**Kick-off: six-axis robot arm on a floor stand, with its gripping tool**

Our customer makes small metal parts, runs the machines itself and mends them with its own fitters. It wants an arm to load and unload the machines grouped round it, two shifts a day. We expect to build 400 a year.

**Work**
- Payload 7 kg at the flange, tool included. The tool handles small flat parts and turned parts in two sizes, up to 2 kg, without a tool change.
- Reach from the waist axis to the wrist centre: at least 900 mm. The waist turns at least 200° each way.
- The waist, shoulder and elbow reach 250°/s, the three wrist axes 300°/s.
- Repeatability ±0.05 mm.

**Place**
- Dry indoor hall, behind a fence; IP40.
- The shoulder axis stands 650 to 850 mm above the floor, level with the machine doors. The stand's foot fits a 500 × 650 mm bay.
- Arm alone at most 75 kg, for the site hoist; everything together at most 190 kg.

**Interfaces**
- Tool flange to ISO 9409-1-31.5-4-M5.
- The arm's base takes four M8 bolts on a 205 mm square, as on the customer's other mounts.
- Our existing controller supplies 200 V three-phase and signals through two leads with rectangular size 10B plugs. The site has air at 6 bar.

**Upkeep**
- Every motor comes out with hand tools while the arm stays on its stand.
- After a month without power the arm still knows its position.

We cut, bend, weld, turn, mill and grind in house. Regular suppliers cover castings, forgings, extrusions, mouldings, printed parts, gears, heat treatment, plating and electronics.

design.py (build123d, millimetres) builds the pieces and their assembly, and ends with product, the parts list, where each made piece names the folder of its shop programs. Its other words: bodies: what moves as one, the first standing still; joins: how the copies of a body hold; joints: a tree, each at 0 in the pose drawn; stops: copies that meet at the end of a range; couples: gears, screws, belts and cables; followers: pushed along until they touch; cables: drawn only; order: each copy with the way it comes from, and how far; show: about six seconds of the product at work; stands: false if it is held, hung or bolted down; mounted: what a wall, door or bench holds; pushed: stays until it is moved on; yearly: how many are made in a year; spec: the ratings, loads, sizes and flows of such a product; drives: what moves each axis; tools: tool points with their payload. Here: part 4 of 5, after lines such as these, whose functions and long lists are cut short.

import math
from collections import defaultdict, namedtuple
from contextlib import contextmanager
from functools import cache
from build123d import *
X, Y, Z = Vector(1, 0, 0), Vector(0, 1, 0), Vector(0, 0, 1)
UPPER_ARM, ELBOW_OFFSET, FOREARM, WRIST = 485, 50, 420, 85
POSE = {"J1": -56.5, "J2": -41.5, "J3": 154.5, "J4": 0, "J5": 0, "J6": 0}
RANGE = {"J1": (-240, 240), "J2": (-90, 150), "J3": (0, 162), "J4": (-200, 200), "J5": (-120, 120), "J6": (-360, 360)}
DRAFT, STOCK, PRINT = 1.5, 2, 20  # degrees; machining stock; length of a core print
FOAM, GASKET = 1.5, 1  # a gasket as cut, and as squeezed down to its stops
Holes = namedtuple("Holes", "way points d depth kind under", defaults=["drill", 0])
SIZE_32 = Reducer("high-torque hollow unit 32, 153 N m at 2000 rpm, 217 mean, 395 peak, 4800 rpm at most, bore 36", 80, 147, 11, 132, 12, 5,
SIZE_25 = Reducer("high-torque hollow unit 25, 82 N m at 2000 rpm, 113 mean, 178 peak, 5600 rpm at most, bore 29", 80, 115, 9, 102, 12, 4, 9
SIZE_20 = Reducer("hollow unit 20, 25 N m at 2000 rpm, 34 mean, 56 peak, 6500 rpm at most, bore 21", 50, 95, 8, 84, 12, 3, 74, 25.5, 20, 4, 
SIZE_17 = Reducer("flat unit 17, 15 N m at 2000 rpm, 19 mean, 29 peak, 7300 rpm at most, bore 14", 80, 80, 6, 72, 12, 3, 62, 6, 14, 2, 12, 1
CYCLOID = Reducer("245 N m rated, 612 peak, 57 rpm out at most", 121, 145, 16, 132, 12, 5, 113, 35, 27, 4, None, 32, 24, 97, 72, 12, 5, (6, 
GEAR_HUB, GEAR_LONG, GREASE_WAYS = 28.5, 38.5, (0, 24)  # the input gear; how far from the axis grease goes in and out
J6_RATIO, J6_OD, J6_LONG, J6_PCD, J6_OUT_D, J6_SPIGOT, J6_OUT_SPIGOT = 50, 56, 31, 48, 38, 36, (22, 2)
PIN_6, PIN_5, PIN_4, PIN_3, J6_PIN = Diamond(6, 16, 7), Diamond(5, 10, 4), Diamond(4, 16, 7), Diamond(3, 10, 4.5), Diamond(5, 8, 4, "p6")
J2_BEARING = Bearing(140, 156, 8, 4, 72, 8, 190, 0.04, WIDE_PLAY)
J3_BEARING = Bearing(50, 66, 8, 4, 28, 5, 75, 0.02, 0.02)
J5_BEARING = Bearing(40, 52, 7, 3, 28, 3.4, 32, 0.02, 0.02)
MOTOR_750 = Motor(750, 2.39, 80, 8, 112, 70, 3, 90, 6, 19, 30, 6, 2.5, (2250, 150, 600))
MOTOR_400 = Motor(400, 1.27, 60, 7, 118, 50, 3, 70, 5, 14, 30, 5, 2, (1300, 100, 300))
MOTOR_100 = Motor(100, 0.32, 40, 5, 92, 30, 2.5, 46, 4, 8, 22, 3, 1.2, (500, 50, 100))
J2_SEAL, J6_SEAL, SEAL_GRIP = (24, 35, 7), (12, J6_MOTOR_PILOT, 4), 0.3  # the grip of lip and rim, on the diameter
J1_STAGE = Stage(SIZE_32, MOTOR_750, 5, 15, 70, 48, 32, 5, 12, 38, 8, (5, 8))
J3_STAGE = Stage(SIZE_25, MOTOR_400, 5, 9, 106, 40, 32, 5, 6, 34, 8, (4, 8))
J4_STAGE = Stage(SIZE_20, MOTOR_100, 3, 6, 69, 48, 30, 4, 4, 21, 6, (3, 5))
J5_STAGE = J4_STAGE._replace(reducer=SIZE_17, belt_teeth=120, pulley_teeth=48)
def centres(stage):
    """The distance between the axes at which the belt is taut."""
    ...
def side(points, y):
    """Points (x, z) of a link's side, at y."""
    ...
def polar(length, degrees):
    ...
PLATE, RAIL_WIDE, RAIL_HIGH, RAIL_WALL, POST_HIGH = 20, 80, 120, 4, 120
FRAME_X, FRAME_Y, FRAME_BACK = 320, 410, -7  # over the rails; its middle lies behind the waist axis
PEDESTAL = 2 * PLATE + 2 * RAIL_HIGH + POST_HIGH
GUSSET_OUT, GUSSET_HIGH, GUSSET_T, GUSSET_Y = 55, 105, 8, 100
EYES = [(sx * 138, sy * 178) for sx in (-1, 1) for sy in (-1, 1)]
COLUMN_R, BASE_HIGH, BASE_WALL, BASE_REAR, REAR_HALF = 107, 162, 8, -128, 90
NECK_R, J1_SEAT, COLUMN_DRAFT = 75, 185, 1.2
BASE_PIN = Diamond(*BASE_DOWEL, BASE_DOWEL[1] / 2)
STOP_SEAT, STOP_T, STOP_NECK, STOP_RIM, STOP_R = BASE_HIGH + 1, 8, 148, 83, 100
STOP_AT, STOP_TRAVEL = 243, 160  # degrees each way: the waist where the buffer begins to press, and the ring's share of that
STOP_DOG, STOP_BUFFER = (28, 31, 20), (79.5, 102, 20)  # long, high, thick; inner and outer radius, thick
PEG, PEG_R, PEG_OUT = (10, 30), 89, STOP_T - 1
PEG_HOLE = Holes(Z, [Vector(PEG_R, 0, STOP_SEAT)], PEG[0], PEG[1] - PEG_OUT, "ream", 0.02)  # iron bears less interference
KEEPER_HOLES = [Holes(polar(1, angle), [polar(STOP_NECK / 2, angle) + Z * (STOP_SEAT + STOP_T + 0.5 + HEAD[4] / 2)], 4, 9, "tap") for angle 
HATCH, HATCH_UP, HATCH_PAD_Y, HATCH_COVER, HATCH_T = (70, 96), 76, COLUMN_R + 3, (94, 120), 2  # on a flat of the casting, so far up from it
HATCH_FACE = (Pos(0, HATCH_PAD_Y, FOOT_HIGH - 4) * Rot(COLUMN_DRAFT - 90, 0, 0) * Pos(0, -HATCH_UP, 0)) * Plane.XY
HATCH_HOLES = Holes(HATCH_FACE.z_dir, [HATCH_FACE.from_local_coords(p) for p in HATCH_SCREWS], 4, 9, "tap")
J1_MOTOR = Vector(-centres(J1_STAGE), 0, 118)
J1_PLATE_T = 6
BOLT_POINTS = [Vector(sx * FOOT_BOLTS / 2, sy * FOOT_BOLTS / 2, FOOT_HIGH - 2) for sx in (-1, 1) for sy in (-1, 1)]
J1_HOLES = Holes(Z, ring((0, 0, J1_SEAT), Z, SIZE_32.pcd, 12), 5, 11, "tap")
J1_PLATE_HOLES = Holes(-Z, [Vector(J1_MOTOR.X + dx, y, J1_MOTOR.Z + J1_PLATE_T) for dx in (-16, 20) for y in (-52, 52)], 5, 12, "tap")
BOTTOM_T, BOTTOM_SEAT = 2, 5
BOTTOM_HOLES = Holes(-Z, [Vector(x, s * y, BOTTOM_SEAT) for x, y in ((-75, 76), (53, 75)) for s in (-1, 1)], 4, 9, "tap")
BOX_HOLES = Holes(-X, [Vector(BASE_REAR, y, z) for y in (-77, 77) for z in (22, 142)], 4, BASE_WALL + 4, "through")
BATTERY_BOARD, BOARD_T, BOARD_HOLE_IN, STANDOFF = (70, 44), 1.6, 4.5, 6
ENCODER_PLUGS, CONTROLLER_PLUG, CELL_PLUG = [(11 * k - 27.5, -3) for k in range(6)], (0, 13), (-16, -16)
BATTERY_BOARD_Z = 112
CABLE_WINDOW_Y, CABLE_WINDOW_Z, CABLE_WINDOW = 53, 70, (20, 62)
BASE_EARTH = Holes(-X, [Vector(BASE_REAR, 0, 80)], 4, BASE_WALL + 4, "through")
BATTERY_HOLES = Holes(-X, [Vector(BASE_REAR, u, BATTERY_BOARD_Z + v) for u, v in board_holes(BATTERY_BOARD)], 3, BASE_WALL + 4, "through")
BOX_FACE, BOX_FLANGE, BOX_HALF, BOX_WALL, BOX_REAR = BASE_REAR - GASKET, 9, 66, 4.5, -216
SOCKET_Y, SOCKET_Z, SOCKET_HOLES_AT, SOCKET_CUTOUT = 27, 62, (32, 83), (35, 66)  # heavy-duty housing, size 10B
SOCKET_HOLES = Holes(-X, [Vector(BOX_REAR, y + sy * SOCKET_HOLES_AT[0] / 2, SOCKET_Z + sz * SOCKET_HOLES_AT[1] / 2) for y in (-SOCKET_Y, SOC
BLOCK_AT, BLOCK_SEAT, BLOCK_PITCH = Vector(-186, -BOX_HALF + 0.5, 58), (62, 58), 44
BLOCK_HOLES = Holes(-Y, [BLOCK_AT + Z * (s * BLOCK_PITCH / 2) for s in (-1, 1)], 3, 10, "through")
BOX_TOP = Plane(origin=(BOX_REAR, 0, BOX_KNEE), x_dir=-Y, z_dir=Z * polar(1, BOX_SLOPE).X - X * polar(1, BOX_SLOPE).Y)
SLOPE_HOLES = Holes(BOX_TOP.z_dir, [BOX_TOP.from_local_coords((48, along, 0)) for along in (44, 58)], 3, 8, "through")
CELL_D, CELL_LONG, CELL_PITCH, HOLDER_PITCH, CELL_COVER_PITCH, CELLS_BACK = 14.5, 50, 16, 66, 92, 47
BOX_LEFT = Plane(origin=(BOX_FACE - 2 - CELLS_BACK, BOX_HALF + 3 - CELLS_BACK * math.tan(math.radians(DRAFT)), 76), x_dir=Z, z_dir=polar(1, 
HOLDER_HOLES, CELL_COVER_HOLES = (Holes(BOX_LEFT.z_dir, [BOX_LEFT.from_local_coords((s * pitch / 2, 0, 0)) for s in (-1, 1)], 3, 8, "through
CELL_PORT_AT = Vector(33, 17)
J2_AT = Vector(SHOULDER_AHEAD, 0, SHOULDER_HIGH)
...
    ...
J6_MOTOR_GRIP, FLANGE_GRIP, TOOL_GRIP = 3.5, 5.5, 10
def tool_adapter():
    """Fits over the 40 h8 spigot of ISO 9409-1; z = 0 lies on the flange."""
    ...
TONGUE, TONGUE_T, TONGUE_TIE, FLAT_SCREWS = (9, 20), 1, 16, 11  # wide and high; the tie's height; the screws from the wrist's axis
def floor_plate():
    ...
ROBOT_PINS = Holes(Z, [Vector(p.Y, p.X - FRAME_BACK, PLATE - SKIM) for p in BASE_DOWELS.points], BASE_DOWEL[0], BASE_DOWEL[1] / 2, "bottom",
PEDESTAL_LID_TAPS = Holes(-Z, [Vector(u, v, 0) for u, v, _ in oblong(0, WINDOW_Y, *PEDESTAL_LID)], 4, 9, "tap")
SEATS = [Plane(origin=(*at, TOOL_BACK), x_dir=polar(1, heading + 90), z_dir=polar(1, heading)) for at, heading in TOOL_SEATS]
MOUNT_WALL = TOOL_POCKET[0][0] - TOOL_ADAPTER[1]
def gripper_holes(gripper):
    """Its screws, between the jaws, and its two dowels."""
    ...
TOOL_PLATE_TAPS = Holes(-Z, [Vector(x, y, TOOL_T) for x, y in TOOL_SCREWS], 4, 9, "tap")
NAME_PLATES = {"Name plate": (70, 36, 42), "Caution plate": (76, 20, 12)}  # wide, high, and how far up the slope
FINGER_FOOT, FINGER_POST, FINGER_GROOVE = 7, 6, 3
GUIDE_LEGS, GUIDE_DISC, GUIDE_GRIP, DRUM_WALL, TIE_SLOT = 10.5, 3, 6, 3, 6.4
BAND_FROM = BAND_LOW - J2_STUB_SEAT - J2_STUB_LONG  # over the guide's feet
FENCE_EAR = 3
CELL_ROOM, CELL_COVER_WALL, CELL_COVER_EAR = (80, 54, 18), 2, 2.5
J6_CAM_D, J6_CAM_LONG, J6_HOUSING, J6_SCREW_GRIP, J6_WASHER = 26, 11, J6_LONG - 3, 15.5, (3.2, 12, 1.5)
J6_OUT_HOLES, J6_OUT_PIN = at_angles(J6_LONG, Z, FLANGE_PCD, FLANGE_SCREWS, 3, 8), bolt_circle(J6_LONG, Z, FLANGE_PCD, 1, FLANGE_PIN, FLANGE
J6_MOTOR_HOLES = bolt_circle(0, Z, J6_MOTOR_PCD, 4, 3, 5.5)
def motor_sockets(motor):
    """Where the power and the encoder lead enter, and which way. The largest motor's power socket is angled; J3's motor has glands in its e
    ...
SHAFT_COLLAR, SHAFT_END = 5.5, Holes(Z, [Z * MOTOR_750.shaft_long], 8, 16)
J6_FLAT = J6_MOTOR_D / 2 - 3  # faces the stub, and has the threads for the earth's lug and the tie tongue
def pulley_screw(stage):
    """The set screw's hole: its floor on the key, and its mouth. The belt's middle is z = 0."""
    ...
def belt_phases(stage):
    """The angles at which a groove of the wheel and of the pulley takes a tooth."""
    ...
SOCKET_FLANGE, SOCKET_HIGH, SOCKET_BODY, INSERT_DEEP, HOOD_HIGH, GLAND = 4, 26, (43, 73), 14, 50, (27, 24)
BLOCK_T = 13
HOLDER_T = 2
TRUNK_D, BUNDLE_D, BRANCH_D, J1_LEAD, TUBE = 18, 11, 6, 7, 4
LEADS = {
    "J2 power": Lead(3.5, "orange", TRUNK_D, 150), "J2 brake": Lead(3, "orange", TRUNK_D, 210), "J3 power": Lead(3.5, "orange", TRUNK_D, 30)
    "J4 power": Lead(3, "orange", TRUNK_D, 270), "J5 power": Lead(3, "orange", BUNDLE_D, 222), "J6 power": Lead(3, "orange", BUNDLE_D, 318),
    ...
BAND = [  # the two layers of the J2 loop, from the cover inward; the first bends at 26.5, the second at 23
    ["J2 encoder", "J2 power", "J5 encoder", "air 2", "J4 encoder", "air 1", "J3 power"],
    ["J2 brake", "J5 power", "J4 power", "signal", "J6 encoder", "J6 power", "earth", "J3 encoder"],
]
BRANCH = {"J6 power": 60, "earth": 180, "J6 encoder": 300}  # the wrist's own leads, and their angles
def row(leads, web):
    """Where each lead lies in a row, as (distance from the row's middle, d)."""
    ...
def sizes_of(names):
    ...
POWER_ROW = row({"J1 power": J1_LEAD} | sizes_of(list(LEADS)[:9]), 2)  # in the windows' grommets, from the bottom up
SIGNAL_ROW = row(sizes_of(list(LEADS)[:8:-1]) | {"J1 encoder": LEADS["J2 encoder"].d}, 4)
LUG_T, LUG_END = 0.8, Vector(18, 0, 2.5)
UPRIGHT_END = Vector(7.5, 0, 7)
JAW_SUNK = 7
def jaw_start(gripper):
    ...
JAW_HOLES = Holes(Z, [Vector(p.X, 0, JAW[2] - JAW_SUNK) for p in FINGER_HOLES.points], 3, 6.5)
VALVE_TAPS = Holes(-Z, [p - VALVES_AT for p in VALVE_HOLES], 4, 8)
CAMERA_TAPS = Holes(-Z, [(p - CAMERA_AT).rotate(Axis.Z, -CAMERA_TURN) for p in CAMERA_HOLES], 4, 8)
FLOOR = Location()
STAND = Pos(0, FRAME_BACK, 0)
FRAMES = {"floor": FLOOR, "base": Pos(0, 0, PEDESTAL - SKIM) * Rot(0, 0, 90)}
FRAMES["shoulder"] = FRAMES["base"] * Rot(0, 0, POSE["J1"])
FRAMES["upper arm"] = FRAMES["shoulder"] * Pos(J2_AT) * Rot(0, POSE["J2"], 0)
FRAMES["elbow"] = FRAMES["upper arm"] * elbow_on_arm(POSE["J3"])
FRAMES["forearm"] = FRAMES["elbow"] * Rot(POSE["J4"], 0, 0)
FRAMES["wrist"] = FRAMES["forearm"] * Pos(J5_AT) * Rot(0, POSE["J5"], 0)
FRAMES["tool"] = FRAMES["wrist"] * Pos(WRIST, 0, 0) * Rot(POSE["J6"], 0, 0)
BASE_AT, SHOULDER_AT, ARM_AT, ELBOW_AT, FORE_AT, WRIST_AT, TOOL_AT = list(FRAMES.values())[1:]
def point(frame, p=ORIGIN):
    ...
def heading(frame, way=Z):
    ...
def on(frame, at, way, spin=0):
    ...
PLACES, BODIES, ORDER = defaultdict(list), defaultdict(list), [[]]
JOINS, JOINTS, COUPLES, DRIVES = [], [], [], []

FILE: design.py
def copies(piece, body, *places):
    names = [f"{piece}-{len(PLACES[piece]) + k + 1}" for k in range(len(places))]
    PLACES[piece] += places
    BODIES["base" if body == "floor" else body] += names
    return names


def step(names, frame=FLOOR, way=Z, travel=60):
    ORDER[-1].append({"put": names, "from": heading(frame, way), "travel": travel} if ORDER[-1] else {"put": names})
    return names


def put(piece, body, place, way=Z, travel=60):
    """One copy, which comes from way in its own frame."""
    return step(copies(piece, body, place), place, way, travel)[0]


@contextmanager
def bench(name, frame, way, travel):
    """What is built aside, and then goes in as one."""
    ORDER.append([])
    yield
    steps = ORDER.pop()
    ORDER[-1] += [{"group": name, "steps": steps}, {"put": ["@" + name], "from": heading(frame, way), "travel": travel}]


def screws(piece, body, frame, holes, grip, travel=30):
    """Screws into tapped holes, with grip under their heads."""
    return step(copies(piece, body, *[on(frame, p + holes.way * grip, holes.way) for p in holes.points]), frame, holes.way, travel)


def screws_through(piece, body, frame, holes, travel=30):
    """Screws whose heads lie on the far ends of clearance holes."""
    return screws(piece, body, frame, Holes(-holes.way, holes.points, holes.d, holes.depth), holes.depth - 1, travel)


def dowels(size, body, frame, holes, host, proud=None):
    """Hardened pins, pressed into the host's reamed holes until half of each, or proud, stands out."""
    foot = -size[1] / 2 if proud is None else proud - size[1]
    pins = step(copies("Dowel {}x{}".format(*size), body, *[on(frame, p + holes.way * foot, holes.way) for p in holes.points]), frame, holes.way, size[1] + 20)
    JOINS.extend([pin, host, "press"] for pin in pins)
    return pins


DIAMONDS = {}


def diamond(pin, body, frame, at, way, host, locator=ORIGIN):
    """Pressed into the host, with its lands square to the line from the locator's axis."""
    name = f"Diamond pin {pin.d}x{pin.long}"
    DIAMONDS[name] = pin
    place = frame * Plane(origin=at, x_dir=way.cross(locator - at).cross(way), z_dir=way).location
    JOINS.append([put(name, body, place, Z, pin.long + 20), host, "press"])


def pin_pair(pin, body, frame, holes, host):
    """A round dowel in the first of two holes, and a diamond pin in the second."""
    first, second = holes.points
    dowels((pin.d, pin.long), body, frame, holes._replace(points=[first]), host)
    diamond(pin, body, frame, second, holes.way, host, first)


def hinge(name, fixed, moving, frame, way=Z, at=ORIGIN):
    JOINTS.append({"name": name, "type": "hinge", "on": fixed, "moves": moving, "at": point(frame, at), "axis": heading(frame, way)})
    if name in RANGE:
        JOINTS[-1]["range"] = [end - POSE[name] for end in RANGE[name]]


UNITS = {"Size 32": SIZE_32, "Size 25": SIZE_25, "Size 20": SIZE_20, "Size 17": SIZE_17}
MOTORS = {"750 W": MOTOR_750, "400 W": MOTOR_400, "100 W": MOTOR_100}
PULLEYS = {"J1 pulley": J1_STAGE, "J3 pulley": J3_STAGE, "Wrist pulley": J4_STAGE, "J5 pulley": J5_STAGE}
BEARINGS = {"Shoulder": J2_BEARING, "Elbow": J3_BEARING, "Wrist": J5_BEARING}


def label(table, item):
    return next(name for name, value in table.items() if value == item)


def gearing(joint, fixed, seat, ratio, input_copy, output_copy):
    hinge(joint + " input", fixed, joint + " input", seat)
    COUPLES.append({"follows": joint + " input", "drive": joint, "ratio": -ratio, "between": [input_copy, output_copy], "unit": True})


def support(link, stub_piece, stub_body, stub_at, end, housing_body):
    """A stub with its bearing pressed on, up to z = end, goes into the second cheek."""
    bearing = BEARINGS[link]
    bearing_at, way = stub_at * Pos(0, 0, end - bearing.wide * (end > 0)), Z * math.copysign(1, end)
    with bench(stub_piece.lower(), stub_at, Z, 60):
        journal = put(stub_piece, stub_body, stub_at)
        parts = [copies(f"{link} bearing {part}", body, bearing_at)[0] for part, body in (("outer ring", housing_body), ("inner ring", stub_body), ("balls", housing_body))]
        JOINS.append([step(parts, bearing_at, way)[1], journal, "press"])


def motor(size, case_at, rotor_at, fixed, turning, way=-Z):
    name = label(MOTORS, size) + " motor"
    return step(copies(name + " case", fixed, case_at) + copies(name + " encoder", fixed, case_at) + copies(name + " rotor", turning, rotor_at), case_at, way, size.long + 40)


def motor_screws(piece, size, fixed, case_at, travel):
    screws(piece, fixed, case_at, bolt_circle(0, -Z, size.pcd, 4, size.m, 0, start=45), size.flange, travel)


def drive(joint, parts, rated, peak, speed):
    """rated: the motor's torque through the gearing, within the reducer's mean; peak: within the reducer's.

    A warm strain wave unit at low speed passes 75%, the cycloidal one 80%, a belt 97%. At rest friction helps, and J6 holds 6.9 N m.
    At top speed the motors of J1 to J6 turn at 5760, 6470, 6000, 4490, 6000 and 6000 rpm; behind their belts, the wave
    generators of J1, J3, J4 and J5 at 3840, 4800, 2810 and 6000; the cycloidal unit's output at 53.5.
    """
    DRIVES.append({"joint": joint, "by": [parts[0], parts[-1]], "rated": rated, "peak": peak, "speed": speed, "brake": True})


class BeltDrive:
    """A reducer on seat and a motor at case_at, with the belt between them."""

    def __init__(self, joint, stage, fixed, moving, seat, case_at):
        self.joint, self.stage, self.fixed, self.moving, self.seat, self.case_at = joint, stage, fixed, moving, seat, case_at
        to_motor = (seat.inverse() * case_at).position
        self.bearing, self.level = math.degrees(math.atan2(to_motor.Y, to_motor.X)), (stage.recess - stage.web) / 2 - stage.reducer.low
        self.belt_at = seat * Rot(0, 0, self.bearing) * Pos(0, 0, self.level)
        self.flipped, self.shaft = to_motor.Z > self.level, abs(to_motor.Z - self.level)

    def add_reducer(self, wheel_piece, screw, way, output_at=None):
        stage, body, unit = self.stage, self.joint + " input", self.stage.reducer
        name, output_at = label(UNITS, unit) + " reducer", output_at or self.seat
        input_at = self.seat * Rot(0, 0, self.bearing + belt_phases(stage)[0])
        wheel_at = input_at * Pos(0, 0, -unit.low)
        with bench(self.joint + " reducer", self.seat, way, 90):
            parts = step(copies(name + " housing", self.fixed, self.seat) + copies(name + " output", self.moving, output_at) + copies(name + " input", body, input_at))
            self.wheel = put(wheel_piece, body, wheel_at, -Z)
            screws(screw, body, wheel_at, wheel(stage).cuts[0], 0)
        gearing(self.joint, self.fixed, self.seat, unit.ratio, parts[2], parts[1])

    def add_motor(self, plate_piece, plate_at, screw, pulley_piece, frame, way, travel):
        stage, body = self.stage, self.joint + " rotor"
        pulley_at = self.belt_at * Pos(centres(stage), 0, 0) * Rot(0, 0, belt_phases(stage)[1]) * Rot(180 * self.flipped, 0, 0)
        with bench(self.joint + " motor", frame, way, travel):
            put(plate_piece, self.fixed, plate_at)
            self.motor = motor(stage.motor, self.case_at, pulley_at * Pos(0, 0, -self.shaft), self.fixed, body)
            motor_screws(screw, stage.motor, self.fixed, self.case_at, stage.motor.long + 20)
            self.pulley = put(pulley_piece, body, pulley_at)
            put("Set screw M{}x{}".format(*stage.set_screw), body, on(pulley_at, pulley_screw(stage)[0] + X * stage.set_screw[1], X), Z, 25)
        hinge(body, self.fixed, body, pulley_at)

    def add_belt(self, rated, peak, speed):
        belt = copies(self.joint + " belt", self.fixed, self.belt_at)
        ORDER[-1].append({"put": belt, "in_place": "wound"})  # looped over the pulley, slid onto the wheel and tensioned
        COUPLES.append({"follows": self.joint + " rotor", "drive": self.joint + " input", "between": [self.pulley, self.wheel], "belt": belt[0]})
        drive(self.joint, self.motor, rated, peak, speed)


def sleeves(name, body, holes):
    """Pressed into a cover from its rim."""
    pressed = step(copies(f"Sleeve M{holes.d}", body, *[on(FRAMES[body], p, holes.way) for p in holes.points]), FRAMES[body], -holes.way, 20)
    JOINS.extend([sleeve, name, "press"] for sleeve in pressed)


def cover(piece, gasket_piece, body, holes, gasket_at, screw, cover_at=FLOOR):
    frame = FRAMES[body]
    step(copies(gasket_piece, body, frame * gasket_at), frame, holes.way)
    with bench(piece.lower(), frame, holes.way, 60):
        name = put(piece, body, frame * cover_at)
        sleeves(name, body, holes)
    screws(screw, body, frame, holes, GASKET + WELL_FLOOR, 40)
    return name


def clamp_harness(piece, body, clamp, wall, screw="Screw M4x8", way=Z, travel=60):
    put(piece, body, FRAMES[body] * Plane(origin=clamp.at, x_dir=clamp.along, z_dir=clamp.way).location, way, travel)
    screws(screw, body, FRAMES[body], clamp_tap(clamp, wall), CLAMP_FOOT, 50)


def earth(body, tap, spin):
    """A lug on bare metal, under a screw of its own."""
    lug_at = on(FRAMES[body], tap.points[0], tap.way, spin)
    put("Earth lug", body, lug_at)
    screws("Screw M4x6", body, FRAMES[body], tap, LUG_T, 50)
    return lug_at


def tie(piece, body, place, round_piece):
    tied = copies(piece, body, place)
    ORDER[-1].append({"put": tied, "in_place": "tied"})
    JOINS.append([tied[0], round_piece, "tie"])


def side_covers(link, body, holes, face, screw):
    return [cover(f"{hand} {link} cover", f"{link.capitalize()} gasket", body, holes[s], Plane.XZ.offset(face if s < 0 else -face - GASKET).location, screw) for hand, s in (("Right", -1), ("Left", 1))]


def board(piece, body, holes, board_at):
    screws("Standoff", body, FRAMES[body], holes, 0)
    step(copies(piece, body, board_at), FRAMES[body], holes.way)
    screws("Screw M3x6", body, FRAMES[body], holes, STANDOFF + BOARD_T)


# ---------------------------------------------------------------- pedestal, joined by fillet welds
def rail_frame(z, under):
    rails = []
    for k in range(4):
        reach = (FRAME_X if k % 2 else FRAME_Y) / 2 - RAIL_WIDE / 2
        rails.append(put("Long rail" if k % 2 else "Short rail", "base", STAND * Rot(0, 0, 90 * k) * Pos(0, -reach, z), Z, 140))
    JOINS.extend([a, b, "weld"] for a, b in zip(rails, rails[1:] + rails[:1]))
    JOINS.extend([rail, piece, "weld"] for rail in rails[1::2] for piece in under(rail))
    return rails


floor = put("Floor plate", "base", STAND)
lower_rails = rail_frame(PLATE + RAIL_HIGH / 2, lambda rail: [floor])
posts = {rail: [] for rail in (0, 1)}
for k, sx in enumerate((1, -1)):
    for sy in (-1, 1):
        gusset_name = put("Gusset", "base", STAND * Pos(sx * FRAME_X / 2, sy * GUSSET_Y + sx * GUSSET_T / 2, PLATE) * Rot(0, 0, 90 - 90 * sx) * Rot(90, 0, 0), X)
        posts[k].append(put("Post", "base", STAND * Pos(sx * (FRAME_X - RAIL_WIDE) / 2, sy * (FRAME_Y - RAIL_HIGH) / 2, PEDESTAL / 2) * Rot(0, 0, 90) * Rot(0, -90, 0), X))
        JOINS += [[gusset_name, floor, "weld"], [gusset_name, lower_rails[1 + 2 * k], "weld"], [posts[k][-1], lower_rails[1 + 2 * k], "weld"]]
upper_rails = rail_frame(PEDESTAL - PLATE - RAIL_HIGH / 2, lambda rail: posts[(int(rail[-1]) - 1) % 2])
top = put("Top plate", "base", STAND * Pos(0, 0, PEDESTAL - PLATE))
JOINS += [[top, rail, "weld"] for rail in upper_rails] + [[floor, rail, "weld"] for rail in lower_rails[::2]]
step(copies("Eye bolt", "base", *[STAND * Pos(x, y, PEDESTAL) * Rot(0, 0, math.copysign(45, -x * y) - 10) for x, y in EYES]))
anchors, _, _ = [screws(piece, "base", STAND, floor_plate().cuts[0], over, 60) for piece, over in (("Floor anchor", -PLATE), ("Anchor washer", 0), ("Anchor nut", 2.5))]

# ---------------------------------------------------------------- base, with the waist drive
hinge("J1", "base", "shoulder", BASE_AT)
j1 = BeltDrive("J1", J1_STAGE, "base", "shoulder", BASE_AT * Pos(0, 0, J1_SEAT), on(BASE_AT, J1_MOTOR, Z, -90))
pin_pair(BASE_PIN, "base", STAND * Pos(0, 0, PEDESTAL - PLATE), ROBOT_PINS, top)
with bench("base", BASE_AT, Z, 80):
    base = put("Base", "base", BASE_AT)
    peg = dowels(PEG, "base", BASE_AT, PEG_HOLE, base, PEG_OUT)[0]
    j1.add_reducer("J1 wheel", "Screw M4x16", Z, SHOULDER_AT * Pos(0, 0, J1_SEAT))
    screws("Screw M5x20", "base", BASE_AT, J1_HOLES, SIZE_32.flange)
    j1.add_motor("J1 motor plate", BASE_AT * Pos(J1_MOTOR), "Screw M6x14", "J1 pulley", BASE_AT, -Z, 170)
    screws("Screw M5x16", "base", BASE_AT, J1_PLATE_HOLES, J1_PLATE_T, 140)
    j1.add_belt(208, 395, 288)
    put("Bottom plate", "base", BASE_AT * Pos(0, 0, BOTTOM_SEAT - BOTTOM_T), -Z)
    screws("Button screw M4x8", "base", BASE_AT, BOTTOM_HOLES, BOTTOM_T)
screws("Screw M8x35", "base", BASE_AT, Holes(Z, BOLT_POINTS, 8, 0), 0, 50)
rise = PEDESTAL // 2 - PLATE  # lid and screws come in between the posts, and then go up
put("Pedestal lid", "base", STAND * Pos(0, 0, PEDESTAL - PLATE - LID_T), -Z, rise)
screws("Button screw M4x8", "base", STAND * Pos(0, 0, PEDESTAL - PLATE), PEDESTAL_LID_TAPS, LID_T, rise)
put("Hatch cover", "base", BASE_AT * HATCH_FACE.location, Z, 30)
screws("Button screw M4x8", "base", BASE_AT, HATCH_HOLES, HATCH_T)
TOOTH_AT = BASE_AT * Pos(0, 0, STOP_SEAT + STOP_T) * Rot(0, 0, 180)
with bench("stop ring", BASE_AT, Z, 60):
    loose_ring = put("Stop ring", "stop ring", BASE_AT * Pos(0, 0, STOP_SEAT))
    dog = put("Stop dog", "stop ring", TOOTH_AT * Plane.YZ.offset(STOP_BUFFER[0]).location, Y)
    stop_buffers = [put("Stop buffer", "stop ring", TOOTH_AT * flip, way) for flip, way in ((Pos(0, 0, 0), Z), (Pos(0, 0, STOP_BUFFER[2]) * Rot(180, 0, 0), -Z))]
JOINS += [[dog, loose_ring, "weld"], *[[buffer, dog, "glue"] for buffer in stop_buffers]]
for keeper in KEEPER_HOLES:
    screws("Screw M4x8", "base", BASE_AT, keeper, 0)
hinge("stop ring", "base", "stop ring", BASE_AT, Z, Z * STOP_SEAT)
JOINTS[-1]["range"] = [-STOP_TRAVEL, STOP_TRAVEL]
JOINS += [[put(piece, "base", on(BASE_AT, (BASE_REAR, s * CABLE_WINDOW_Y, CABLE_WINDOW_Z), -X, 180)), base, "snap"] for piece, s in (("Window grommet", -1), ("Signal grommet", 1))]
base_earth = earth("base", BASE_EARTH, 180)
BATTERY_AT = on(BASE_AT, (BASE_REAR - STANDOFF, 0, BATTERY_BOARD_Z), -X, 180)
board("Battery board", "base", BATTERY_HOLES, BATTERY_AT)
put("Box gasket", "base", BASE_AT * Plane.YZ.offset(BOX_FACE).location, -Z)
screws("Spacer washer", "base", BASE_AT, BOX_HOLES, 0)
SOCKETS_AT = [on(BASE_AT, (BOX_REAR, y, SOCKET_Z), -X) for y in (-SOCKET_Y, SOCKET_Y)]

with bench("connector box", BASE_AT, -X, 120):
    box = put("Connector box", "base", BASE_AT)
    step(copies("Main socket", "base", SOCKETS_AT[0]) + copies("Signal socket", "base", SOCKETS_AT[1]), BASE_AT, -X)
    screws("Screw M4x10", "base", BASE_AT, SOCKET_HOLES, SOCKET_FLANGE)
    for name, (_, _, along) in NAME_PLATES.items():
        JOINS.append([put(name, "base", BASE_AT * BOX_TOP.location * Pos(0, along, 0)), box, "glue"])
    screws("Cover screw M3x6", "base", BASE_AT, SLOPE_HOLES, 0)
screws("Screw M4x16", "base", BASE_AT, BOX_HOLES, GASKET + BOX_FLANGE)
put("Air block", "base", on(BASE_AT, BLOCK_AT, -Y), Y, 120)
screws("Screw M3x20", "base", BASE_AT, BLOCK_HOLES, BLOCK_T)
holder_at = BASE_AT * BOX_LEFT.location
JOINS.append([put("Cell grommet", "base", holder_at * Pos(CELL_PORT_AT)), box, "snap"])
holder = put("Cell holder", "base", holder_at)
screws("Screw M3x8", "base", BASE_AT, HOLDER_HOLES, HOLDER_T)
cells = step(copies("Backup cell", "base", *[holder_at * Pos(0, k * CELL_PITCH, HOLDER_T + CELL_D / 2) * Rot(0, 90, 0) for k in (-1, 0, 1)]), holder_at)
JOINS += [[cell, holder, "snap"] for cell in cells]
put("Battery cover", "base", holder_at, Z, 25)
screws("Screw M3x8", "base", BASE_AT, CELL_COVER_HOLES, CELL_COVER_EAR)

# ---------------------------------------------------------------- shoulder
hinge("J2", "shoulder", "upper arm", ARM_AT, Y)
with bench("shoulder", SHOULDER_AT, Z, 80):
    shoulder = put("Shoulder", "shoulder", SHOULDER_AT)
    diamond(PIN_6, "shoulder", SHOULDER_AT, *J1_DOWEL.points, J1_DOWEL.way, shoulder)  # the anvil reaches through the lid's hatch
    dowels((PIN_6.d, PIN_6.long), "shoulder", SHOULDER_AT, J2_FLANGE_PIN, shoulder)
screws_through("Screw M5x25", "shoulder", SHOULDER_AT, J1_OUT_HOLES, 80)
JOINS.append([put("J1 cable tube", "shoulder", SHOULDER_AT * Pos(0, 0, J1_OUT + FLOOR_T), Z, 160), shoulder, "glue"])
lid = put("Shoulder lid", "shoulder", SHOULDER_AT * Pos(0, 0, LID_SEAT))
screws("Button screw M4x8", "shoulder", SHOULDER_AT, LID_HOLES, LID_T)
slope, lean = (Vector(CHIN) - Vector(BROW)).normalized(), math.tan(math.radians(DRAFT))
for s in (-1, 1):
    JOINS.append([put("Stop pad", "shoulder", SHOULDER_AT * Pos(REAR_PADS[0], s * REAR_PADS[1], LID_SEAT + LID_T)), lid, "glue"])
    pad = Vector(BROW) + slope * FRONT_PADS[0] + Z.cross(slope) * (FRONT_PADS[1] * lean)
    JOINS.append([put("Stop pad", "shoulder", on(SHOULDER_AT, (pad.X, s * FRONT_PADS[1], pad.Y), Vector(-slope.Y, -s * lean, slope.X).normalized())), shoulder, "glue"])
cover("Shoulder back cover", "Back gasket", "shoulder", BACK_HOLES, BACK_PLANE.location, "Screw M3x10", BACK_PLANE.location)
screws("Screw M5x6", "shoulder", SHOULDER_AT, PLUG_HOLES, 0)
JOINS += [[plug, shoulder, "press"] for holes in CLAMP_HOLES for plug in screws("Hole plug", "shoulder", SHOULDER_AT, holes, 0, 40)]
clamp_harness("Harness clamp", "shoulder", SHOULDER_CLAMP, CHEEK_WALL)
shoulder_earth = earth("shoulder", SHOULDER_EARTH, -12)

# ---------------------------------------------------------------- upper arm, with the shoulder drive
hinge("J3", "upper arm", "elbow", ARM_AT, Y, J3_AT)
j2_seat = on(ARM_AT, Y * J2_SEAT, Y)
carrier_at, flange_at = (on(SHOULDER_AT, J2_AT + Y * y, Y) for y in (J2_SEAT, J2_OUT))
with bench("upper arm", ARM_AT, Z, 200):
    arm = put("Upper arm", "upper arm", ARM_AT)
    clamp_harness("Harness clamp", "upper arm", ARM_CLAMP, ARM_TRAY - ARM_GAP)
    arm_earth = earth("upper arm", ARM_EARTH, 90)
    for holes in BUFFER_HOLES:
        screws("Elbow buffer", "upper arm", ARM_AT, holes, 0, 40)
    put("J2 adapter", "upper arm", j2_seat, Z, 100)
    _, carrier = step(copies("Cycloidal reducer case", "upper arm", j2_seat) + copies("Cycloidal reducer carrier", "shoulder", carrier_at), j2_seat, Z, 100)
    screws("Screw M5x30", "upper arm", ARM_AT, J2_HOLES, ADAPTER_FLANGE + CYCLOID.flange, 50)
with bench("J2 flange", flange_at, Z, 60):
    j2_flange_copy = put("J2 flange", "shoulder", flange_at)
    diamond(PIN_6, "shoulder", flange_at, *output_pin(CYCLOID, 0, Z, 0, "pin").points, -Z, j2_flange_copy)
for piece, holes in zip(("Screw M6x20", "Screw M5x16", "Button screw M6x8"), j2_flange().cuts):
    screws(piece, "shoulder", flange_at, holes, 0, 50)
hub_at = on(ARM_AT, -Y * J2_STUB_SEAT, -Y)
support("Shoulder", "Shoulder stub", "upper arm", hub_at, J2_STUB_LONG, "shoulder")
JOINS.append(["Shoulder bearing outer ring-1", shoulder, "glue"])
screws("Screw M4x25", "upper arm", ARM_AT, J2_STUB_HOLES, J2_STUB_LONG, 50)
J2_MOTOR_AT = on(ARM_AT, Y * J2_MOTOR_Y, Y, -90)
with bench("J2 motor", ARM_AT, -Y, 210):
    j2_motor = motor(MOTOR_750, J2_MOTOR_AT, J2_MOTOR_AT, "upper arm", "J2 input")
    drive("J2", j2_motor, 231, 459, 321)
    JOINS.append([put("J2 shaft seal", "upper arm", J2_MOTOR_AT * Pos(0, 0, MOTOR_750.spigot - J2_SEAL[2])), j2_motor[0], "press"])
    gear_at = J2_MOTOR_AT * Pos(0, 0, SHAFT_COLLAR + GEAR_LONG)
    gearing("J2", "upper arm", j2_seat, CYCLOID.ratio, put("Cycloidal reducer input gear", "J2 input", gear_at), carrier)
    put("Screw M8x25", "J2 input", gear_at)
motor_screws("Screw M6x16", MOTOR_750, "upper arm", J2_MOTOR_AT, 140)
GUIDE_AT = hub_at * Pos(0, 0, J2_STUB_LONG)
loop_guide = put("Loop guide", "upper arm", GUIDE_AT)
screws("Screw M3x12", "upper arm", hub_at, GUIDE_TAPS, GUIDE_GRIP, 40)
tie("Loop tie", "upper arm", GUIDE_AT * Rot(0, 0, LOOP_TIE) * Pos((DRUM + BAND_T - DRUM_WALL) / 2, 0, BAND_FROM) * Rot(90, 0, 0), loop_guide)
FENCE_AT = on(SHOULDER_AT, J2_AT - Y * J2_PAD_FACE, -Y)
fence = put("Loop fence", "shoulder", FENCE_AT)
screws("Screw M3x10", "shoulder", SHOULDER_AT, FENCE_HOLES, FENCE_EAR, 50)
tie("Loop tie", "shoulder", FENCE_AT * Rot(0, 0, LOOP_START) * Pos(FENCE_R + (FENCE_WALL - BAND_T) / 2, 0, BAND_LOW - J2_PAD_FACE) * Rot(90, 0, 0), fence)

# ---------------------------------------------------------------- elbow, with its drive in the upper arm
hinge("J4", "elbow", "forearm", ELBOW_AT, X)
j3_stub_at = on(ARM_AT, J3_AT + Y * J3_STUB_SEAT, Y)
with bench("elbow", ELBOW_AT, Z + X * 0.2, 220):
    elbow = put("Elbow", "elbow", ELBOW_AT)
    diamond(PIN_5, "elbow", ELBOW_AT, *J3_DOWEL.points, J3_DOWEL.way, elbow, J3_ON_ELBOW)  # the anvil reaches through the bearing's seat
    screws("Thread plug", "elbow", ELBOW_AT, LIFT_HOLE, 0)
j3 = BeltDrive("J3", J3_STAGE, "upper arm", "elbow", on(ARM_AT, J3_AT + Y * J3_SEAT, Y), on(ARM_AT, J3_MOTOR, -Y, -90))
j3.add_reducer("J3 wheel", "Screw M3x10", -Z, on(ELBOW_AT, J3_ON_ELBOW + Y * J3_SEAT, Y))
screws("Screw M4x16", "upper arm", ARM_AT, J3_HOLES, SIZE_25.flange, 50)
screws_through("Screw M4x16", "elbow", ELBOW_AT, J3_OUT_HOLES, 190)
support("Elbow", "Elbow stub", "upper arm", j3_stub_at, J3_BEARING_END - J3_STUB_SEAT, "elbow")
screws("Screw M5x16", "upper arm", ARM_AT, J3_STUB_HOLES, J3_STUB_FLANGE[1], 50)
j3.add_motor("J3 motor plate", on(ARM_AT, J3_MOTOR, -Y), "Screw M5x12", "J3 pulley", ARM_AT, -Y, 150)
screws("Screw M5x12", "upper arm", ARM_AT, J3_PLATE_HOLES, J3_PLATE_T)
j3.add_belt(92, 178, 360)
CONNECTORS_AT = [on(ARM_AT, p, Y, 90) * Rot(0, 0, 180) for p in J3_CONNECTORS]
step([copies(piece, "upper arm", at)[0] for piece, at in zip(("J3 power connector", "J3 encoder connector"), CONNECTORS_AT)], ARM_AT, Y)
screws("Screw M4x8", "upper arm", ARM_AT, CONNECTOR_HOLES, CLAMP_FOOT, 50)

# ---------------------------------------------------------------- forearm, with its drive in the elbow
hinge("J5", "forearm", "wrist", WRIST_AT, Y)
j4 = BeltDrive("J4", J4_STAGE, "elbow", "forearm", on(ELBOW_AT, X * J4_SEAT, X), on(ELBOW_AT, J4_MOTOR, X))
screws("Shim", "elbow", ELBOW_AT, J4_BRACKET_HOLES, 0)
j4.add_motor("J4 motor bracket", on(ELBOW_AT, X * (J4_MOTOR.X + J4_BRACKET_T), -X), "Screw M4x10", "Wrist pulley", ELBOW_AT, Z, 130)
screws("Screw M4x14", "elbow", ELBOW_AT, J4_BRACKET_HOLES, J4_BRACKET_T + J4_SHIM)
j4.add_reducer("Wrist wheel", "Button screw M3x8", Z)
screws("Screw M3x16", "elbow", ELBOW_AT, J4_HOLES, SIZE_20.flange)
j4.add_belt(18.6, 56, 337)
JOINS.append([put("Port grommet", "elbow", on(ELBOW_AT, J4_PORT.at, Y), Z, 30), elbow, "snap"])
guide_at = on(ELBOW_AT, X * GUIDE_X, -X)
with bench("harness guide", ELBOW_AT, Z, 80):
    JOINS.append([put("Harness guide", "elbow", guide_at), put("Guide grommet", "elbow", guide_at * Pos(0, 0, GUIDE_T), -Z, 20), "snap"])
screws("Screw M4x8", "elbow", ELBOW_AT, GUIDE_HOLES, GUIDE_T)
with bench("harness bridge", ELBOW_AT, Z, 60):
    put("Harness bridge", "elbow", ELBOW_AT * Pos(BRIDGE_X, 0, DECK))
    for piece, clamp in zip(("Harness clamp", "Bundle clamp"), ELBOW_CLAMPS):
        clamp_harness(piece, "elbow", clamp, BRIDGE_T, "Screw M4x6")
screws("Screw M4x10", "elbow", ELBOW_AT, BRIDGE_HOLES, BRIDGE_T)
elbow_earth = earth("elbow", ELBOW_EARTH, 90)
SIGNAL_AT = ELBOW_AT * Pos(SIGNAL_BOARD_X, 0, DECK + STANDOFF + BOARD_T) * Rot(180, 0, 0)  # its parts hang in the window
board("Signal board", "elbow", SIGNAL_HOLES, SIGNAL_AT)
with bench("forearm", FORE_AT, X, 60):
    forearm = put("Forearm", "forearm", FORE_AT)
    diamond(PIN_4, "forearm", FORE_AT, *J4_DOWEL.points, J4_DOWEL.way, forearm)  # the anvil reaches through the crotch
screws_through("Screw M4x16", "forearm", FORE_AT, J4_OUT_HOLES, 130)
JOINS.append([put("J4 cable tube", "forearm", on(FORE_AT, X * (J4_OUT + FORE_WEB), X), Z, 200), forearm, "glue"])
JOINS.append([put("Blanking grommet", "forearm", on(FORE_AT, X * CROTCH, X), Z, 30), forearm, "snap"])
clamp_harness("Bundle clamp", "forearm", ROLL_CLAMP, FORE_FACE - FORE_GAP, way=Z + Y * 0.25, travel=90)
fore_earth = earth("forearm", FORE_EARTH, -130)

# ---------------------------------------------------------------- wrist, with its drive in the forearm
hinge("J6", "wrist", "tool", WRIST_AT, X)
wrist = put("Wrist body", "wrist", WRIST_AT, X, 120)
diamond(PIN_3, "wrist", WRIST_AT, *J5_DOWEL.points, J5_DOWEL.way, wrist)  # ram and anvil reach through the cheeks' open seats
j5 = BeltDrive("J5", J5_STAGE, "forearm", "wrist", on(FORE_AT, J5_AT + Y * J5_SEAT, Y), on(FORE_AT, J5_MOTOR, -Y, 180))
j5.add_reducer("Wrist wheel", "Button screw M3x8", -Z)
screws("Screw M3x12", "forearm", FORE_AT, J5_HOLES, SIZE_17.flange)
screws_through("Screw M3x10", "wrist", WRIST_AT, J5_OUT_HOLES, 90)
support("Wrist", "Wrist stub", "forearm", on(FORE_AT, J5_AT + Y * FORE_FACE, Y), WRIST_HALF - J5_BEARING.wide - FORE_FACE, "wrist")
clamp_harness("Small harness clamp", "forearm", FORE_CLAMP, FORE_FACE - FORE_GAP)
screws("Screw M3x8", "forearm", FORE_AT, STUB_HOLES, STUB_FLANGE[1])
j5.add_motor("J5 motor plate", on(FORE_AT, J5_MOTOR, -Y), "Screw M4x10", "J5 pulley", FORE_AT, -Y, 120)
screws("Screw M4x10", "forearm", FORE_AT, J5_PLATE_HOLES, J5_PLATE_T)
j5.add_belt(18.6, 29, 450)

# ---------------------------------------------------------------- flange drive
nose_at, j6_seat, face_at = on(WRIST_AT, X * NOSE, X), on(WRIST_AT, X * J6_SEAT, X), on(TOOL_AT, ORIGIN, X)
with bench("J6 drive", nose_at, Z, 110):
    j6_motor = step(copies("50 W motor case", "wrist", nose_at) + copies("50 W motor rotor", "J6 input", nose_at))
    j6_adapter_copy = put("J6 adapter", "wrist", nose_at)
    JOINS.append([put("J6 shaft seal", "wrist", nose_at * Pos(0, 0, 2)), j6_adapter_copy, "press"])
    screws("Screw M3x8", "wrist", nose_at, J6_MOTOR_HOLES, J6_MOTOR_GRIP)
    j6_unit = step(copies("Size 14 reducer housing", "wrist", j6_seat) + copies("Size 14 reducer output", "tool", j6_seat) + copies("Size 14 wave generator", "J6 input", j6_seat), j6_seat)
    put("End washer", "J6 input", j6_seat * Pos(0, 0, J6_CAM_LONG))
    put("Screw M3x8", "J6 input", j6_seat * Pos(0, 0, J6_CAM_LONG + J6_WASHER[2]))
screws("Screw M3x30", "wrist", WRIST_AT, J6_HOLES, J6_ADAPTER_T + J6_SCREW_GRIP, 50)
FLAT_AT = on(WRIST_AT, Y * J6_FLAT, Y)
wrist_earth = FLAT_AT * Pos(-FLAT_SCREWS, 0, 0)
put("Upright earth lug", "wrist", wrist_earth)
tongue = put("Tie tongue", "wrist", FLAT_AT)
step(copies("Screw M3x5", "wrist", wrist_earth * Pos(0, 0, LUG_T), FLAT_AT * Pos(FLAT_SCREWS, 0, TONGUE_T)), FLAT_AT, Z, 40)
tie("Wrist tie", "wrist", FLAT_AT * Pos(0, 0, TONGUE_TIE), tongue)
gearing("J6", "wrist", j6_seat, J6_RATIO, j6_unit[2], j6_unit[1])
drive("J6", j6_motor, 6, 18, 720)
flange_pin_at = X * FLANGE_PCD / 2
with bench("tool flange", face_at, Z, 60):
    flange = put("Tool flange", "tool", face_at)
    diamond(J6_PIN, "tool", face_at, flange_pin_at - Z * FLANGE_T, -Z, flange)
screws("Screw M3x12", "tool", j6_seat, J6_OUT_HOLES, FLANGE_GRIP)

# ---------------------------------------------------------------- covers, clips and plugs
shoulder_covers = side_covers("shoulder", "shoulder", SHOULDER_COVER_HOLES, SHOULDER_FACE, "Screw M4x10")
arm_covers = side_covers("arm", "upper arm", ARM_COVER_HOLES, ARM_FACE, "Screw M4x10")
cover("Elbow cover", "Elbow gasket", "elbow", ELBOW_COVER_HOLES, Pos(0, 0, DECK), "Cover screw M3x10")
cover("Right forearm cover", "Forearm gasket", "forearm", FORE_COVER_HOLES[-1], Plane.XZ.offset(FORE_FACE).location, "Cover screw M3x10")
put("Forearm gasket", "forearm", FORE_AT * Plane.XZ.offset(-FORE_FACE - GASKET).location, -Z)
PORTS_AT = [on(FORE_AT, p, Y) for p in side(SERVICE_PORTS, FORE_HALF)]
with bench("left forearm cover", FORE_AT, Y, 60):
    sleeves(put("Left forearm cover", "forearm", FORE_AT), "forearm", FORE_COVER_HOLES[1])
    step(copies("Air fitting", "forearm", *PORTS_AT[:2]) + copies("Hand socket", "forearm", PORTS_AT[2]), FORE_AT, Y, 30)
    step(copies("Panel nut", "forearm", *[at * Pos(0, 0, -2.5 - 4) for at in PORTS_AT]), FORE_AT, -Y, 40)
screws("Cover screw M3x10", "forearm", FORE_AT, FORE_COVER_HOLES[1], GASKET + WELL_FLOOR, 40)
CLIPS_AT = [on(SHOULDER_AT, (49, -SHOULDER_OVER, 276), -Y, 65), on(ARM_AT, (-52, -ARM_OVER, 431), -Y, 104), on(ELBOW_AT, ELBOW_CLIP, Z)]
for at, body, under in zip(CLIPS_AT, ("shoulder", "upper arm", "elbow"), (shoulder_covers[0], arm_covers[0], elbow)):
    JOINS.append([put("Cable clip", body, at), under, "glue"])
step([copies(piece, "base", at * Pos(0, 0, SOCKET_HIGH))[0] for piece, at in zip(("Main plug", "Signal plug"), SOCKETS_AT)], BASE_AT, -X)

# ---------------------------------------------------------------- tool
with bench("tool adapter", face_at, Z, 60):
    adapter = put("Tool adapter", "tool", face_at)
    diamond(PIN_5, "tool", face_at, flange_pin_at, -Z, adapter)
    pin_pair(TOOL_PIN, "tool", face_at, tool_adapter().cuts[4], adapter)
screws("Screw M5x16", "tool", face_at, tool_adapter().cuts[1], 0, 40)
TOOL_PLATE_AT = TOOL_AT * Plane.XZ.offset(-TOOL_BACK).location
GRIPPERS_AT = [TOOL_PLATE_AT * seat.location for seat in SEATS]
JAW_JOINTS = []

with bench("tool", TOOL_AT, X, 80):
    tool_frame = put("Tool frame", "tool", TOOL_PLATE_AT)
    for gripper, at in list(zip(GRIPPERS, GRIPPERS_AT))[::-1]:
        taps, pins = gripper_holes(gripper)
        pin_pair(TOOL_PIN, "tool", at, pins, tool_frame)
        name = gripper.name.capitalize() + " gripper"
        bodies = [f"{gripper.name} jaw {k + 1}" for k in range(gripper.jaws)]
        jaws_at = [at * Rot(0, 0, 360 * k / gripper.jaws) * Pos(jaw_start(gripper) + 0.02, 0, gripper.high) for k in range(gripper.jaws)]
        parts = step(copies(name, "tool", at) + [copies(name + " jaw", body, jaw_at)[0] for body, jaw_at in zip(bodies, jaws_at)], at)
        screws("Screw M5x30", "tool", at, taps, GRIPPER_GRIP, 80)
        for body, jaw, jaw_at in zip(bodies, parts[1:], jaws_at):
            put("Finger", body, jaw_at * Pos(0, 0, JAW[2] - JAW_SUNK))
            screws("Screw M3x12", body, jaw_at, JAW_HOLES, FINGER_FOOT)
            JOINTS.append({"name": body, "type": "slide", "on": "tool", "moves": body, "at": point(jaw_at), "axis": heading(jaw_at, X), "range": [0, gripper.stroke]})
            # One piston moves all the jaws of a gripper together; each is listed with its share
            DRIVES.append({"joint": body, "by": [parts[0], jaw], "rated": gripper.newtons, "peak": gripper.newtons, "speed": 50})
        JAW_JOINTS.append(bodies)
screws("Screw M5x16", "tool", face_at, tool_adapter().cuts[2], MOUNT_WALL, 20)
VALVES_ON, CAMERA_ON = TOOL_PLATE_AT * Pos(VALVES_AT + Z * TOOL_T), TOOL_PLATE_AT * Pos(CAMERA_AT + Z * TOOL_T) * Rot(0, 0, CAMERA_TURN)
with bench("tool plate", TOOL_PLATE_AT, -Z, 90):
    put("Tool plate", "tool", TOOL_PLATE_AT)
    for piece, at, taps in (("Valve block", VALVES_ON, VALVE_TAPS), ("Camera", CAMERA_ON, CAMERA_TAPS)):
        put(piece, "tool", at, Z, 90)
        screws("Screw M4x10", "tool", at, taps, TOOL_T)
screws("Screw M4x12", "tool", TOOL_PLATE_AT, TOOL_PLATE_TAPS, TOOL_T)


# ================================================================ wiring inside
def via(body, at, way, frame=None):
    return ["base" if body == "floor" else body, point(frame or FRAMES[body], at), heading(frame or FRAMES[body], way)]


def clamped(body, clamp, high, sense=1):
    return via(body, clamp.at + clamp.way * high, clamp.along * sense)


def around_j2(body, r, angle, onward, y=-BAND_LOW - BAND_WIDE / 2):
    """On the loop in the right shoulder cheek; onward is the angle from the radius to the way of the leads."""
    at, way = polar(r, angle), polar(1, angle + onward)
    return via(body, Vector(at.X, y, at.Y) + (J2_AT if body == "shoulder" else ORIGIN), (way.X, 0, way.Y))


# Each joint twists the leads between two clamps, with slack enough to keep them within their rating.
ROUTE = {
    "base front": via("base", (76, 0, 58), -Z), "base floor": via("base", (38, 0, 19), -X), "rising": via("base", (0, 0, 58), Z), "under J1": via("base", (0, 3, 122), Z),
    "over J1": via("shoulder", (0, 4, 213), Z), "chamber": via("shoulder", (1, -27, 244.5), (0.05, -1, 0)), "cheek": via("shoulder", (8, -72, 241), (0.3, -1, -0.1)),
    "shoulder clamp": clamped("shoulder", SHOULDER_CLAMP, TRUNK_HIGH), "fence": around_j2("shoulder", FENCE_R - BAND_T / 2, LOOP_START, 90),
    "drum": around_j2("upper arm", (DRUM + BAND_T) / 2, LOOP_TIE, -90), "notch": via("upper arm", (-42, -108, -8), (-0.55, 0.7, 0.45)),
    "stub": via("upper arm", (-49.5, -88, 0), (0, 1, 0.15)), "hub": via("upper arm", (-49.5, -66, 2), (0, 1, 0.1)),
    "root": via("upper arm", (-56, -34, 38), (0.1, 0.3, 0.9)), "arm": via("upper arm", (-24, 0, 190), (0, 0.3, 1)),
    "window": via("upper arm", (-30, 72, 312), (0, 0.7, 0.7)), "arm clamp": clamped("upper arm", ARM_CLAMP, TRUNK_HIGH), "tray top": via("upper arm", (-9, 108, 452), (0.3, 0.1, 1)),
    "through J3": via("upper arm", (0, 76, UPPER_ARM), -Y), "in J3": via("elbow", (0, 58, -ELBOW_OFFSET), -Y), "elbow rear": via("elbow", (-15, 25, -22), (-0.3, -0.3, 0.9)),
    "J3 clamp": clamped("elbow", ELBOW_CLAMPS[0], TRUNK_HIGH), "turning": via("elbow", (60, 19, 19), X), "turned": via("elbow", (80, -1, 19), -Y),
    "back": via("elbow", (60, -21, 21), (-1, 0, 0.1)), "J4 clamp": clamped("elbow", ELBOW_CLAMPS[1], BUNDLE_HIGH, -1),
    "slack top": via("elbow", (-22, -24, -2), (-0.75, -0.12, -0.65)), "slack rear": via("elbow", (-48, -28, -54), -Z), "slack floor": via("elbow", (0, -30, -102), X),
    "slack front": via("elbow", (54, -30, -58), (0.4, 0, 0.9)), "guide": via("elbow", (GUIDE_X - 6, 0, 0), X), "before J4": via("elbow", (160, 0, 0), X),
    "after J4": via("forearm", (J4_OUT + FORE_WEB + 1, 0, 0), X), "roll clamp": clamped("forearm", ROLL_CLAMP, BUNDLE_HIGH), "across": via("forearm", (332, 6, 24), Y),
}
WRIST_ROUTE = {
    "cheek clamp": clamped("forearm", FORE_CLAMP, BRANCH_HIGH), "over": via("forearm", J5_AT + Vector(0, 48, 32), X), "ahead": via("forearm", J5_AT + Vector(33, 48, -1), -Z),
    "under": via("forearm", J5_AT + Vector(0, 49, -34), -X), "behind": via("forearm", J5_AT + Vector(-48, 52, -38), (-1, 0.08, 0)), "bight": via("forearm", J5_AT + Vector(-72, 55, -14), (0, 0.08, 1)),
    "inward": via("forearm", J5_AT + Vector(-48, 57, 10), (1, 0.03, -0.05)), "diving": via("forearm", J5_AT + Vector(-24, 57, 5), (1, 0, -0.22)), "tongue": via("wrist", Y * (J6_FLAT + TONGUE_TIE), -Y),
}


def untwisted(route, names, across):
    """The way across the bundle at each station, carried along from the first."""
    before, ways = Vector(route[names[0]][2]), {}
    for name in names:
        way = Vector(route[name][2])
        ways[name] = across = (across - (before + way) * (across.dot(way) / (1 + before.dot(way)))).normalized()
        before = way
    return ways


def stations(route, first, last):
    names = list(route)
    return names[names.index(first):names.index(last) + 1]


J2_WAY = Vector(heading(SHOULDER_AT, Y))
ACROSS = {
    **untwisted(ROUTE, stations(ROUTE, "base front", "fence")[::-1], J2_WAY), **untwisted(ROUTE, stations(ROUTE, "drum", "across"), J2_WAY),
    **untwisted(WRIST_ROUTE, list(WRIST_ROUTE)[::-1], Vector(heading(WRIST_AT, X))),
}


def placed_in(route, first, last, place):
    """One lead's way along a route, keeping its place (across, over) in the bundle."""
    return [[body, point(FLOOR, Vector(at) + ACROSS[name] * place.X + ACROSS[name].cross(Vector(way)) * place.Y), way]
            for name in stations(route, first, last) for body, at, way in [route[name]]]


def strand(name, first, last):
    lead = LEADS[name]
    return placed_in(ROUTE, first, last, polar((lead.within - lead.d) / 2, lead.angle))


def to_wrist(name):
    return placed_in(WRIST_ROUTE, "cheek clamp", "tongue", polar((BRANCH_D - LEADS[name].d) / 2, BRANCH[name]))


def in_band(name):
    """Round the J2 loop, from the fence's tie to the drum's."""
    layer = next(k for k, names in enumerate(BAND) if name in names)
    y, bend = row(sizes_of(BAND[layer]), 0)[name][0] - BAND_LOW - BAND_WIDE / 2, LOOP_BEND[layer]
    outer, inner = FENCE_R - LAYERS[layer], DRUM / 2 + LAYERS[layer]
    crest = Vector(outer + inner, outer - inner) / 2
    ahead, wound = math.degrees(math.atan2(crest.Y, crest.X)), (bend + LOOP_TIE - POSE["J2"]) / 2
    return [*[around_j2("shoulder", outer, angle, 90, y) for angle in (FENCE_ENDS[0] - 1, LOOP_START, (LOOP_START + bend) / 2, bend)], around_j2("shoulder", crest.length, bend + ahead, 180 - ahead, y),
            *[around_j2("shoulder", inner, angle, -90, y) for angle in (bend, wound)], around_j2("upper arm", inner, LOOP_TIE, -90, y)]


def into_base(name):
    """Through a window's grommet, past the motor and its screws, and over into the slack loop."""
    s, z = (-1, CABLE_WINDOW_Z + POWER_ROW[name][0]) if name in POWER_ROW else (1, CABLE_WINDOW_Z + SIGNAL_ROW[name][0])
    return [via("base", (x, s * y, z), X) for x, y in ((BASE_REAR - 4, CABLE_WINDOW_Y), (BASE_REAR + 11, CABLE_WINDOW_Y), (-84, 65), (-50, 65))] + [via("base", (26, s * 40, 66 + z / 2), (0.85, -s * 0.55, 0))]


def from_socket(name, y):
    z = CABLE_WINDOW_Z + (POWER_ROW | SIGNAL_ROW)[name][0]
    return [via("base", (BOX_REAR + INSERT_DEEP, y, z - 8), X), *into_base(name)]


def from_battery_board(joint):
    """In a half circle from the joint's own plug to the window."""
    name = joint + " encoder"
    plug = (BASE_AT.inverse() * BATTERY_AT * Pos(*ENCODER_PLUGS[list(RANGE).index(joint)], BOARD_T)).position
    window = Vector(plug.X, CABLE_WINDOW_Y, CABLE_WINDOW_Z + SIGNAL_ROW[name][0])
    return [via("base", plug, -X), via("base", (plug + window - X * (window - plug).length) / 2, window - plug), via("base", window, X), *into_base(name)[1:]]


def up_to(name, last):
    """From the base's slack loop, through J1 and round the J2 loop, to a station of the route."""
    return [*strand(name, "base front", "shoulder clamp"), *in_band(name), *strand(name, "notch", last)]


def to_motor(body, case_at, size, socket_number):
    return [via(body, *motor_sockets(size)[socket_number], case_at)]


def at_lug(body, lug_at, sense, side_by_side=0.6):
    """Into a lug's barrel (-1) or out of it (1)."""
    return via(body, LUG_END + Y * sense * side_by_side, X * sense, lug_at)


def cable(d, colour, *points):
    return {"d": d, "finish": colour, "through": list(points)}


def lead(name, *points):
    return cable(LEADS[name].d, LEADS[name].colour + " plastic", *points)


def to_j2_power(apart):
    at, way = motor_sockets(MOTOR_750)[0]
    return [via("upper arm", (-42, -72 + apart, 28), (0.45, 0.1, 0.9)), via("upper arm", at + Z * apart, way, J2_MOTOR_AT)]


def to_j3_connector(k):
    """Past the arm's clamp, and back down to the connector."""
    x, y, z = J3_CONNECTORS[k] + Vector(0, CONNECTOR[2] / 2, CONNECTOR[0] / 2)
    return [via("upper arm", ((x + ARM_CLAMP.at.X) / 2, y + 7, z + 28), (x - ARM_CLAMP.at.X, -10, 0)), via("upper arm", (x, y, z), -Z)]


def to_port(k):
    return [via("forearm", (308, 25, 29 - 6 * k), (-1, 0.1, -0.15)), via("forearm", (0, 0, -9), Z, PORTS_AT[k])]


ENDS = {  # where each motor's lead leaves the route, and its way on
    "J2 power": ("notch", to_j2_power(-2)), "J2 brake": ("notch", to_j2_power(2)),
    "J2 encoder": ("notch", [via("upper arm", (-46, -97, 24), (0.3, 0.1, 1)), via("upper arm", (-13, -92, 53), X), *to_motor("upper arm", J2_MOTOR_AT, MOTOR_750, 1)]),
    "J3 power": ("arm clamp", to_j3_connector(0)), "J3 encoder": ("arm clamp", to_j3_connector(1)),
    "J4 power": ("J3 clamp", [via("elbow", (84, 40, 0), (0.75, 0.2, -0.65)), via("elbow", (106, 40, -30), (0.1, -0.2, -1)), *to_motor("elbow", j4.case_at, MOTOR_100, 0)]),
    "J4 encoder": ("J3 clamp", [via("elbow", (72, 36, -4), (0.65, 0.3, -0.7)), via("elbow", (88, 38, -31), (0.1, -0.2, -1)), *to_motor("elbow", j4.case_at, MOTOR_100, 1)]),
    "J5 power": ("across", [via("forearm", (304, 32, 19), (-0.9, 0, 0.4)), via("forearm", (277, 29, 4), -Z), *to_motor("forearm", j5.case_at, MOTOR_100, 0)]),
    "J5 encoder": ("across", [via("forearm", (306, 40, 18), (-1, 0.3, -0.1)), via("forearm", (279, 46, 2), -Z), *to_motor("forearm", j5.case_at, MOTOR_100, 1)]),
    **{name: ("across", [via("forearm", (332 + s, 31, 26 + s), Y), *to_wrist(name), via("wrist", (0, J6_FLAT, 1.5 * s), -Y)]) for name, s in (("J6 power", -2), ("J6 encoder", 2))},
}
J1_POWER_Y = -SOCKET_Y - 4
CABLES = [
    cable(J1_LEAD, "orange plastic", *from_socket("J1 power", J1_POWER_Y)[:2], via("base", (BASE_REAR + 10, -CABLE_WINDOW_Y, CABLE_WINDOW_Z + POWER_ROW["J1 power"][0]), X), *to_motor("base", j1.case_at, MOTOR_750, 0)),
    lead("J2 encoder", *from_battery_board("J1")[:4], via("base", (-84, 72, 76), (0.7, 0.1, -0.7)), via("base", (-46, 66, 30), (0.8, -0.3, -0.5)), via("base", (-20, 0, 16), -Y), via("base", (-52, -64, 16), -X), *to_motor("base", j1.case_at, MOTOR_750, 1)),
    cable(6, "grey plastic", via("base", (BOX_REAR + INSERT_DEEP, SOCKET_Y - 10, 88), X), via("base", (*CONTROLLER_PLUG, BOARD_T), -Z, BATTERY_AT)),
    lead("earth", via("base", (BOX_REAR + INSERT_DEEP, 6 - SOCKET_Y, 88), X), via("base", (BASE_REAR - 16, -36, 80), X), at_lug("base", base_earth, -1, 0)),
    lead("earth", *from_socket("earth", J1_POWER_Y), *strand("earth", "base front", "shoulder clamp"), via("shoulder", (71, -101, 264), (0, 0.3, 1)), at_lug("shoulder", shoulder_earth, -1)),
    lead("earth", at_lug("shoulder", shoulder_earth, 1), *in_band("earth"), *strand("earth", "notch", "window"), at_lug("upper arm", arm_earth, -1)),
    lead("earth", at_lug("upper arm", arm_earth, 1), via("upper arm", (-3, 89, 370), (-0.1, 1, -0.2)), via("upper arm", (-5, 103, 377), (-0.3, 0.4, 0.9)), *strand("earth", "arm clamp", "turning"), via("elbow", (94, 2, 30), (0.3, -0.8, 0.6)), at_lug("elbow", elbow_earth, -1)),
    lead("earth", at_lug("elbow", elbow_earth, 1), via("elbow", (86, -8, 33), (-0.85, 0, -0.5)), *strand("earth", "back", "across"), via("forearm", (336, 34, 12), (0.2, 0.7, -0.7)), at_lug("forearm", fore_earth, -1)),
    lead("earth", at_lug("forearm", fore_earth, 1), via("forearm", (336, 46, 14), Z), *to_wrist("earth"), via("wrist", UPRIGHT_END, -Z, wrist_earth)),
    lead("signal", *from_socket("signal", SOCKET_Y + 6), *up_to("signal", "J3 clamp"), via("elbow", (*SIGNAL_PLUGS[0], BOARD_T), -Z, SIGNAL_AT)),
    lead("signal", via("elbow", (*SIGNAL_PLUGS[1], BOARD_T), Z, SIGNAL_AT), *strand("signal", "back", "across"), *to_port(2)),
]
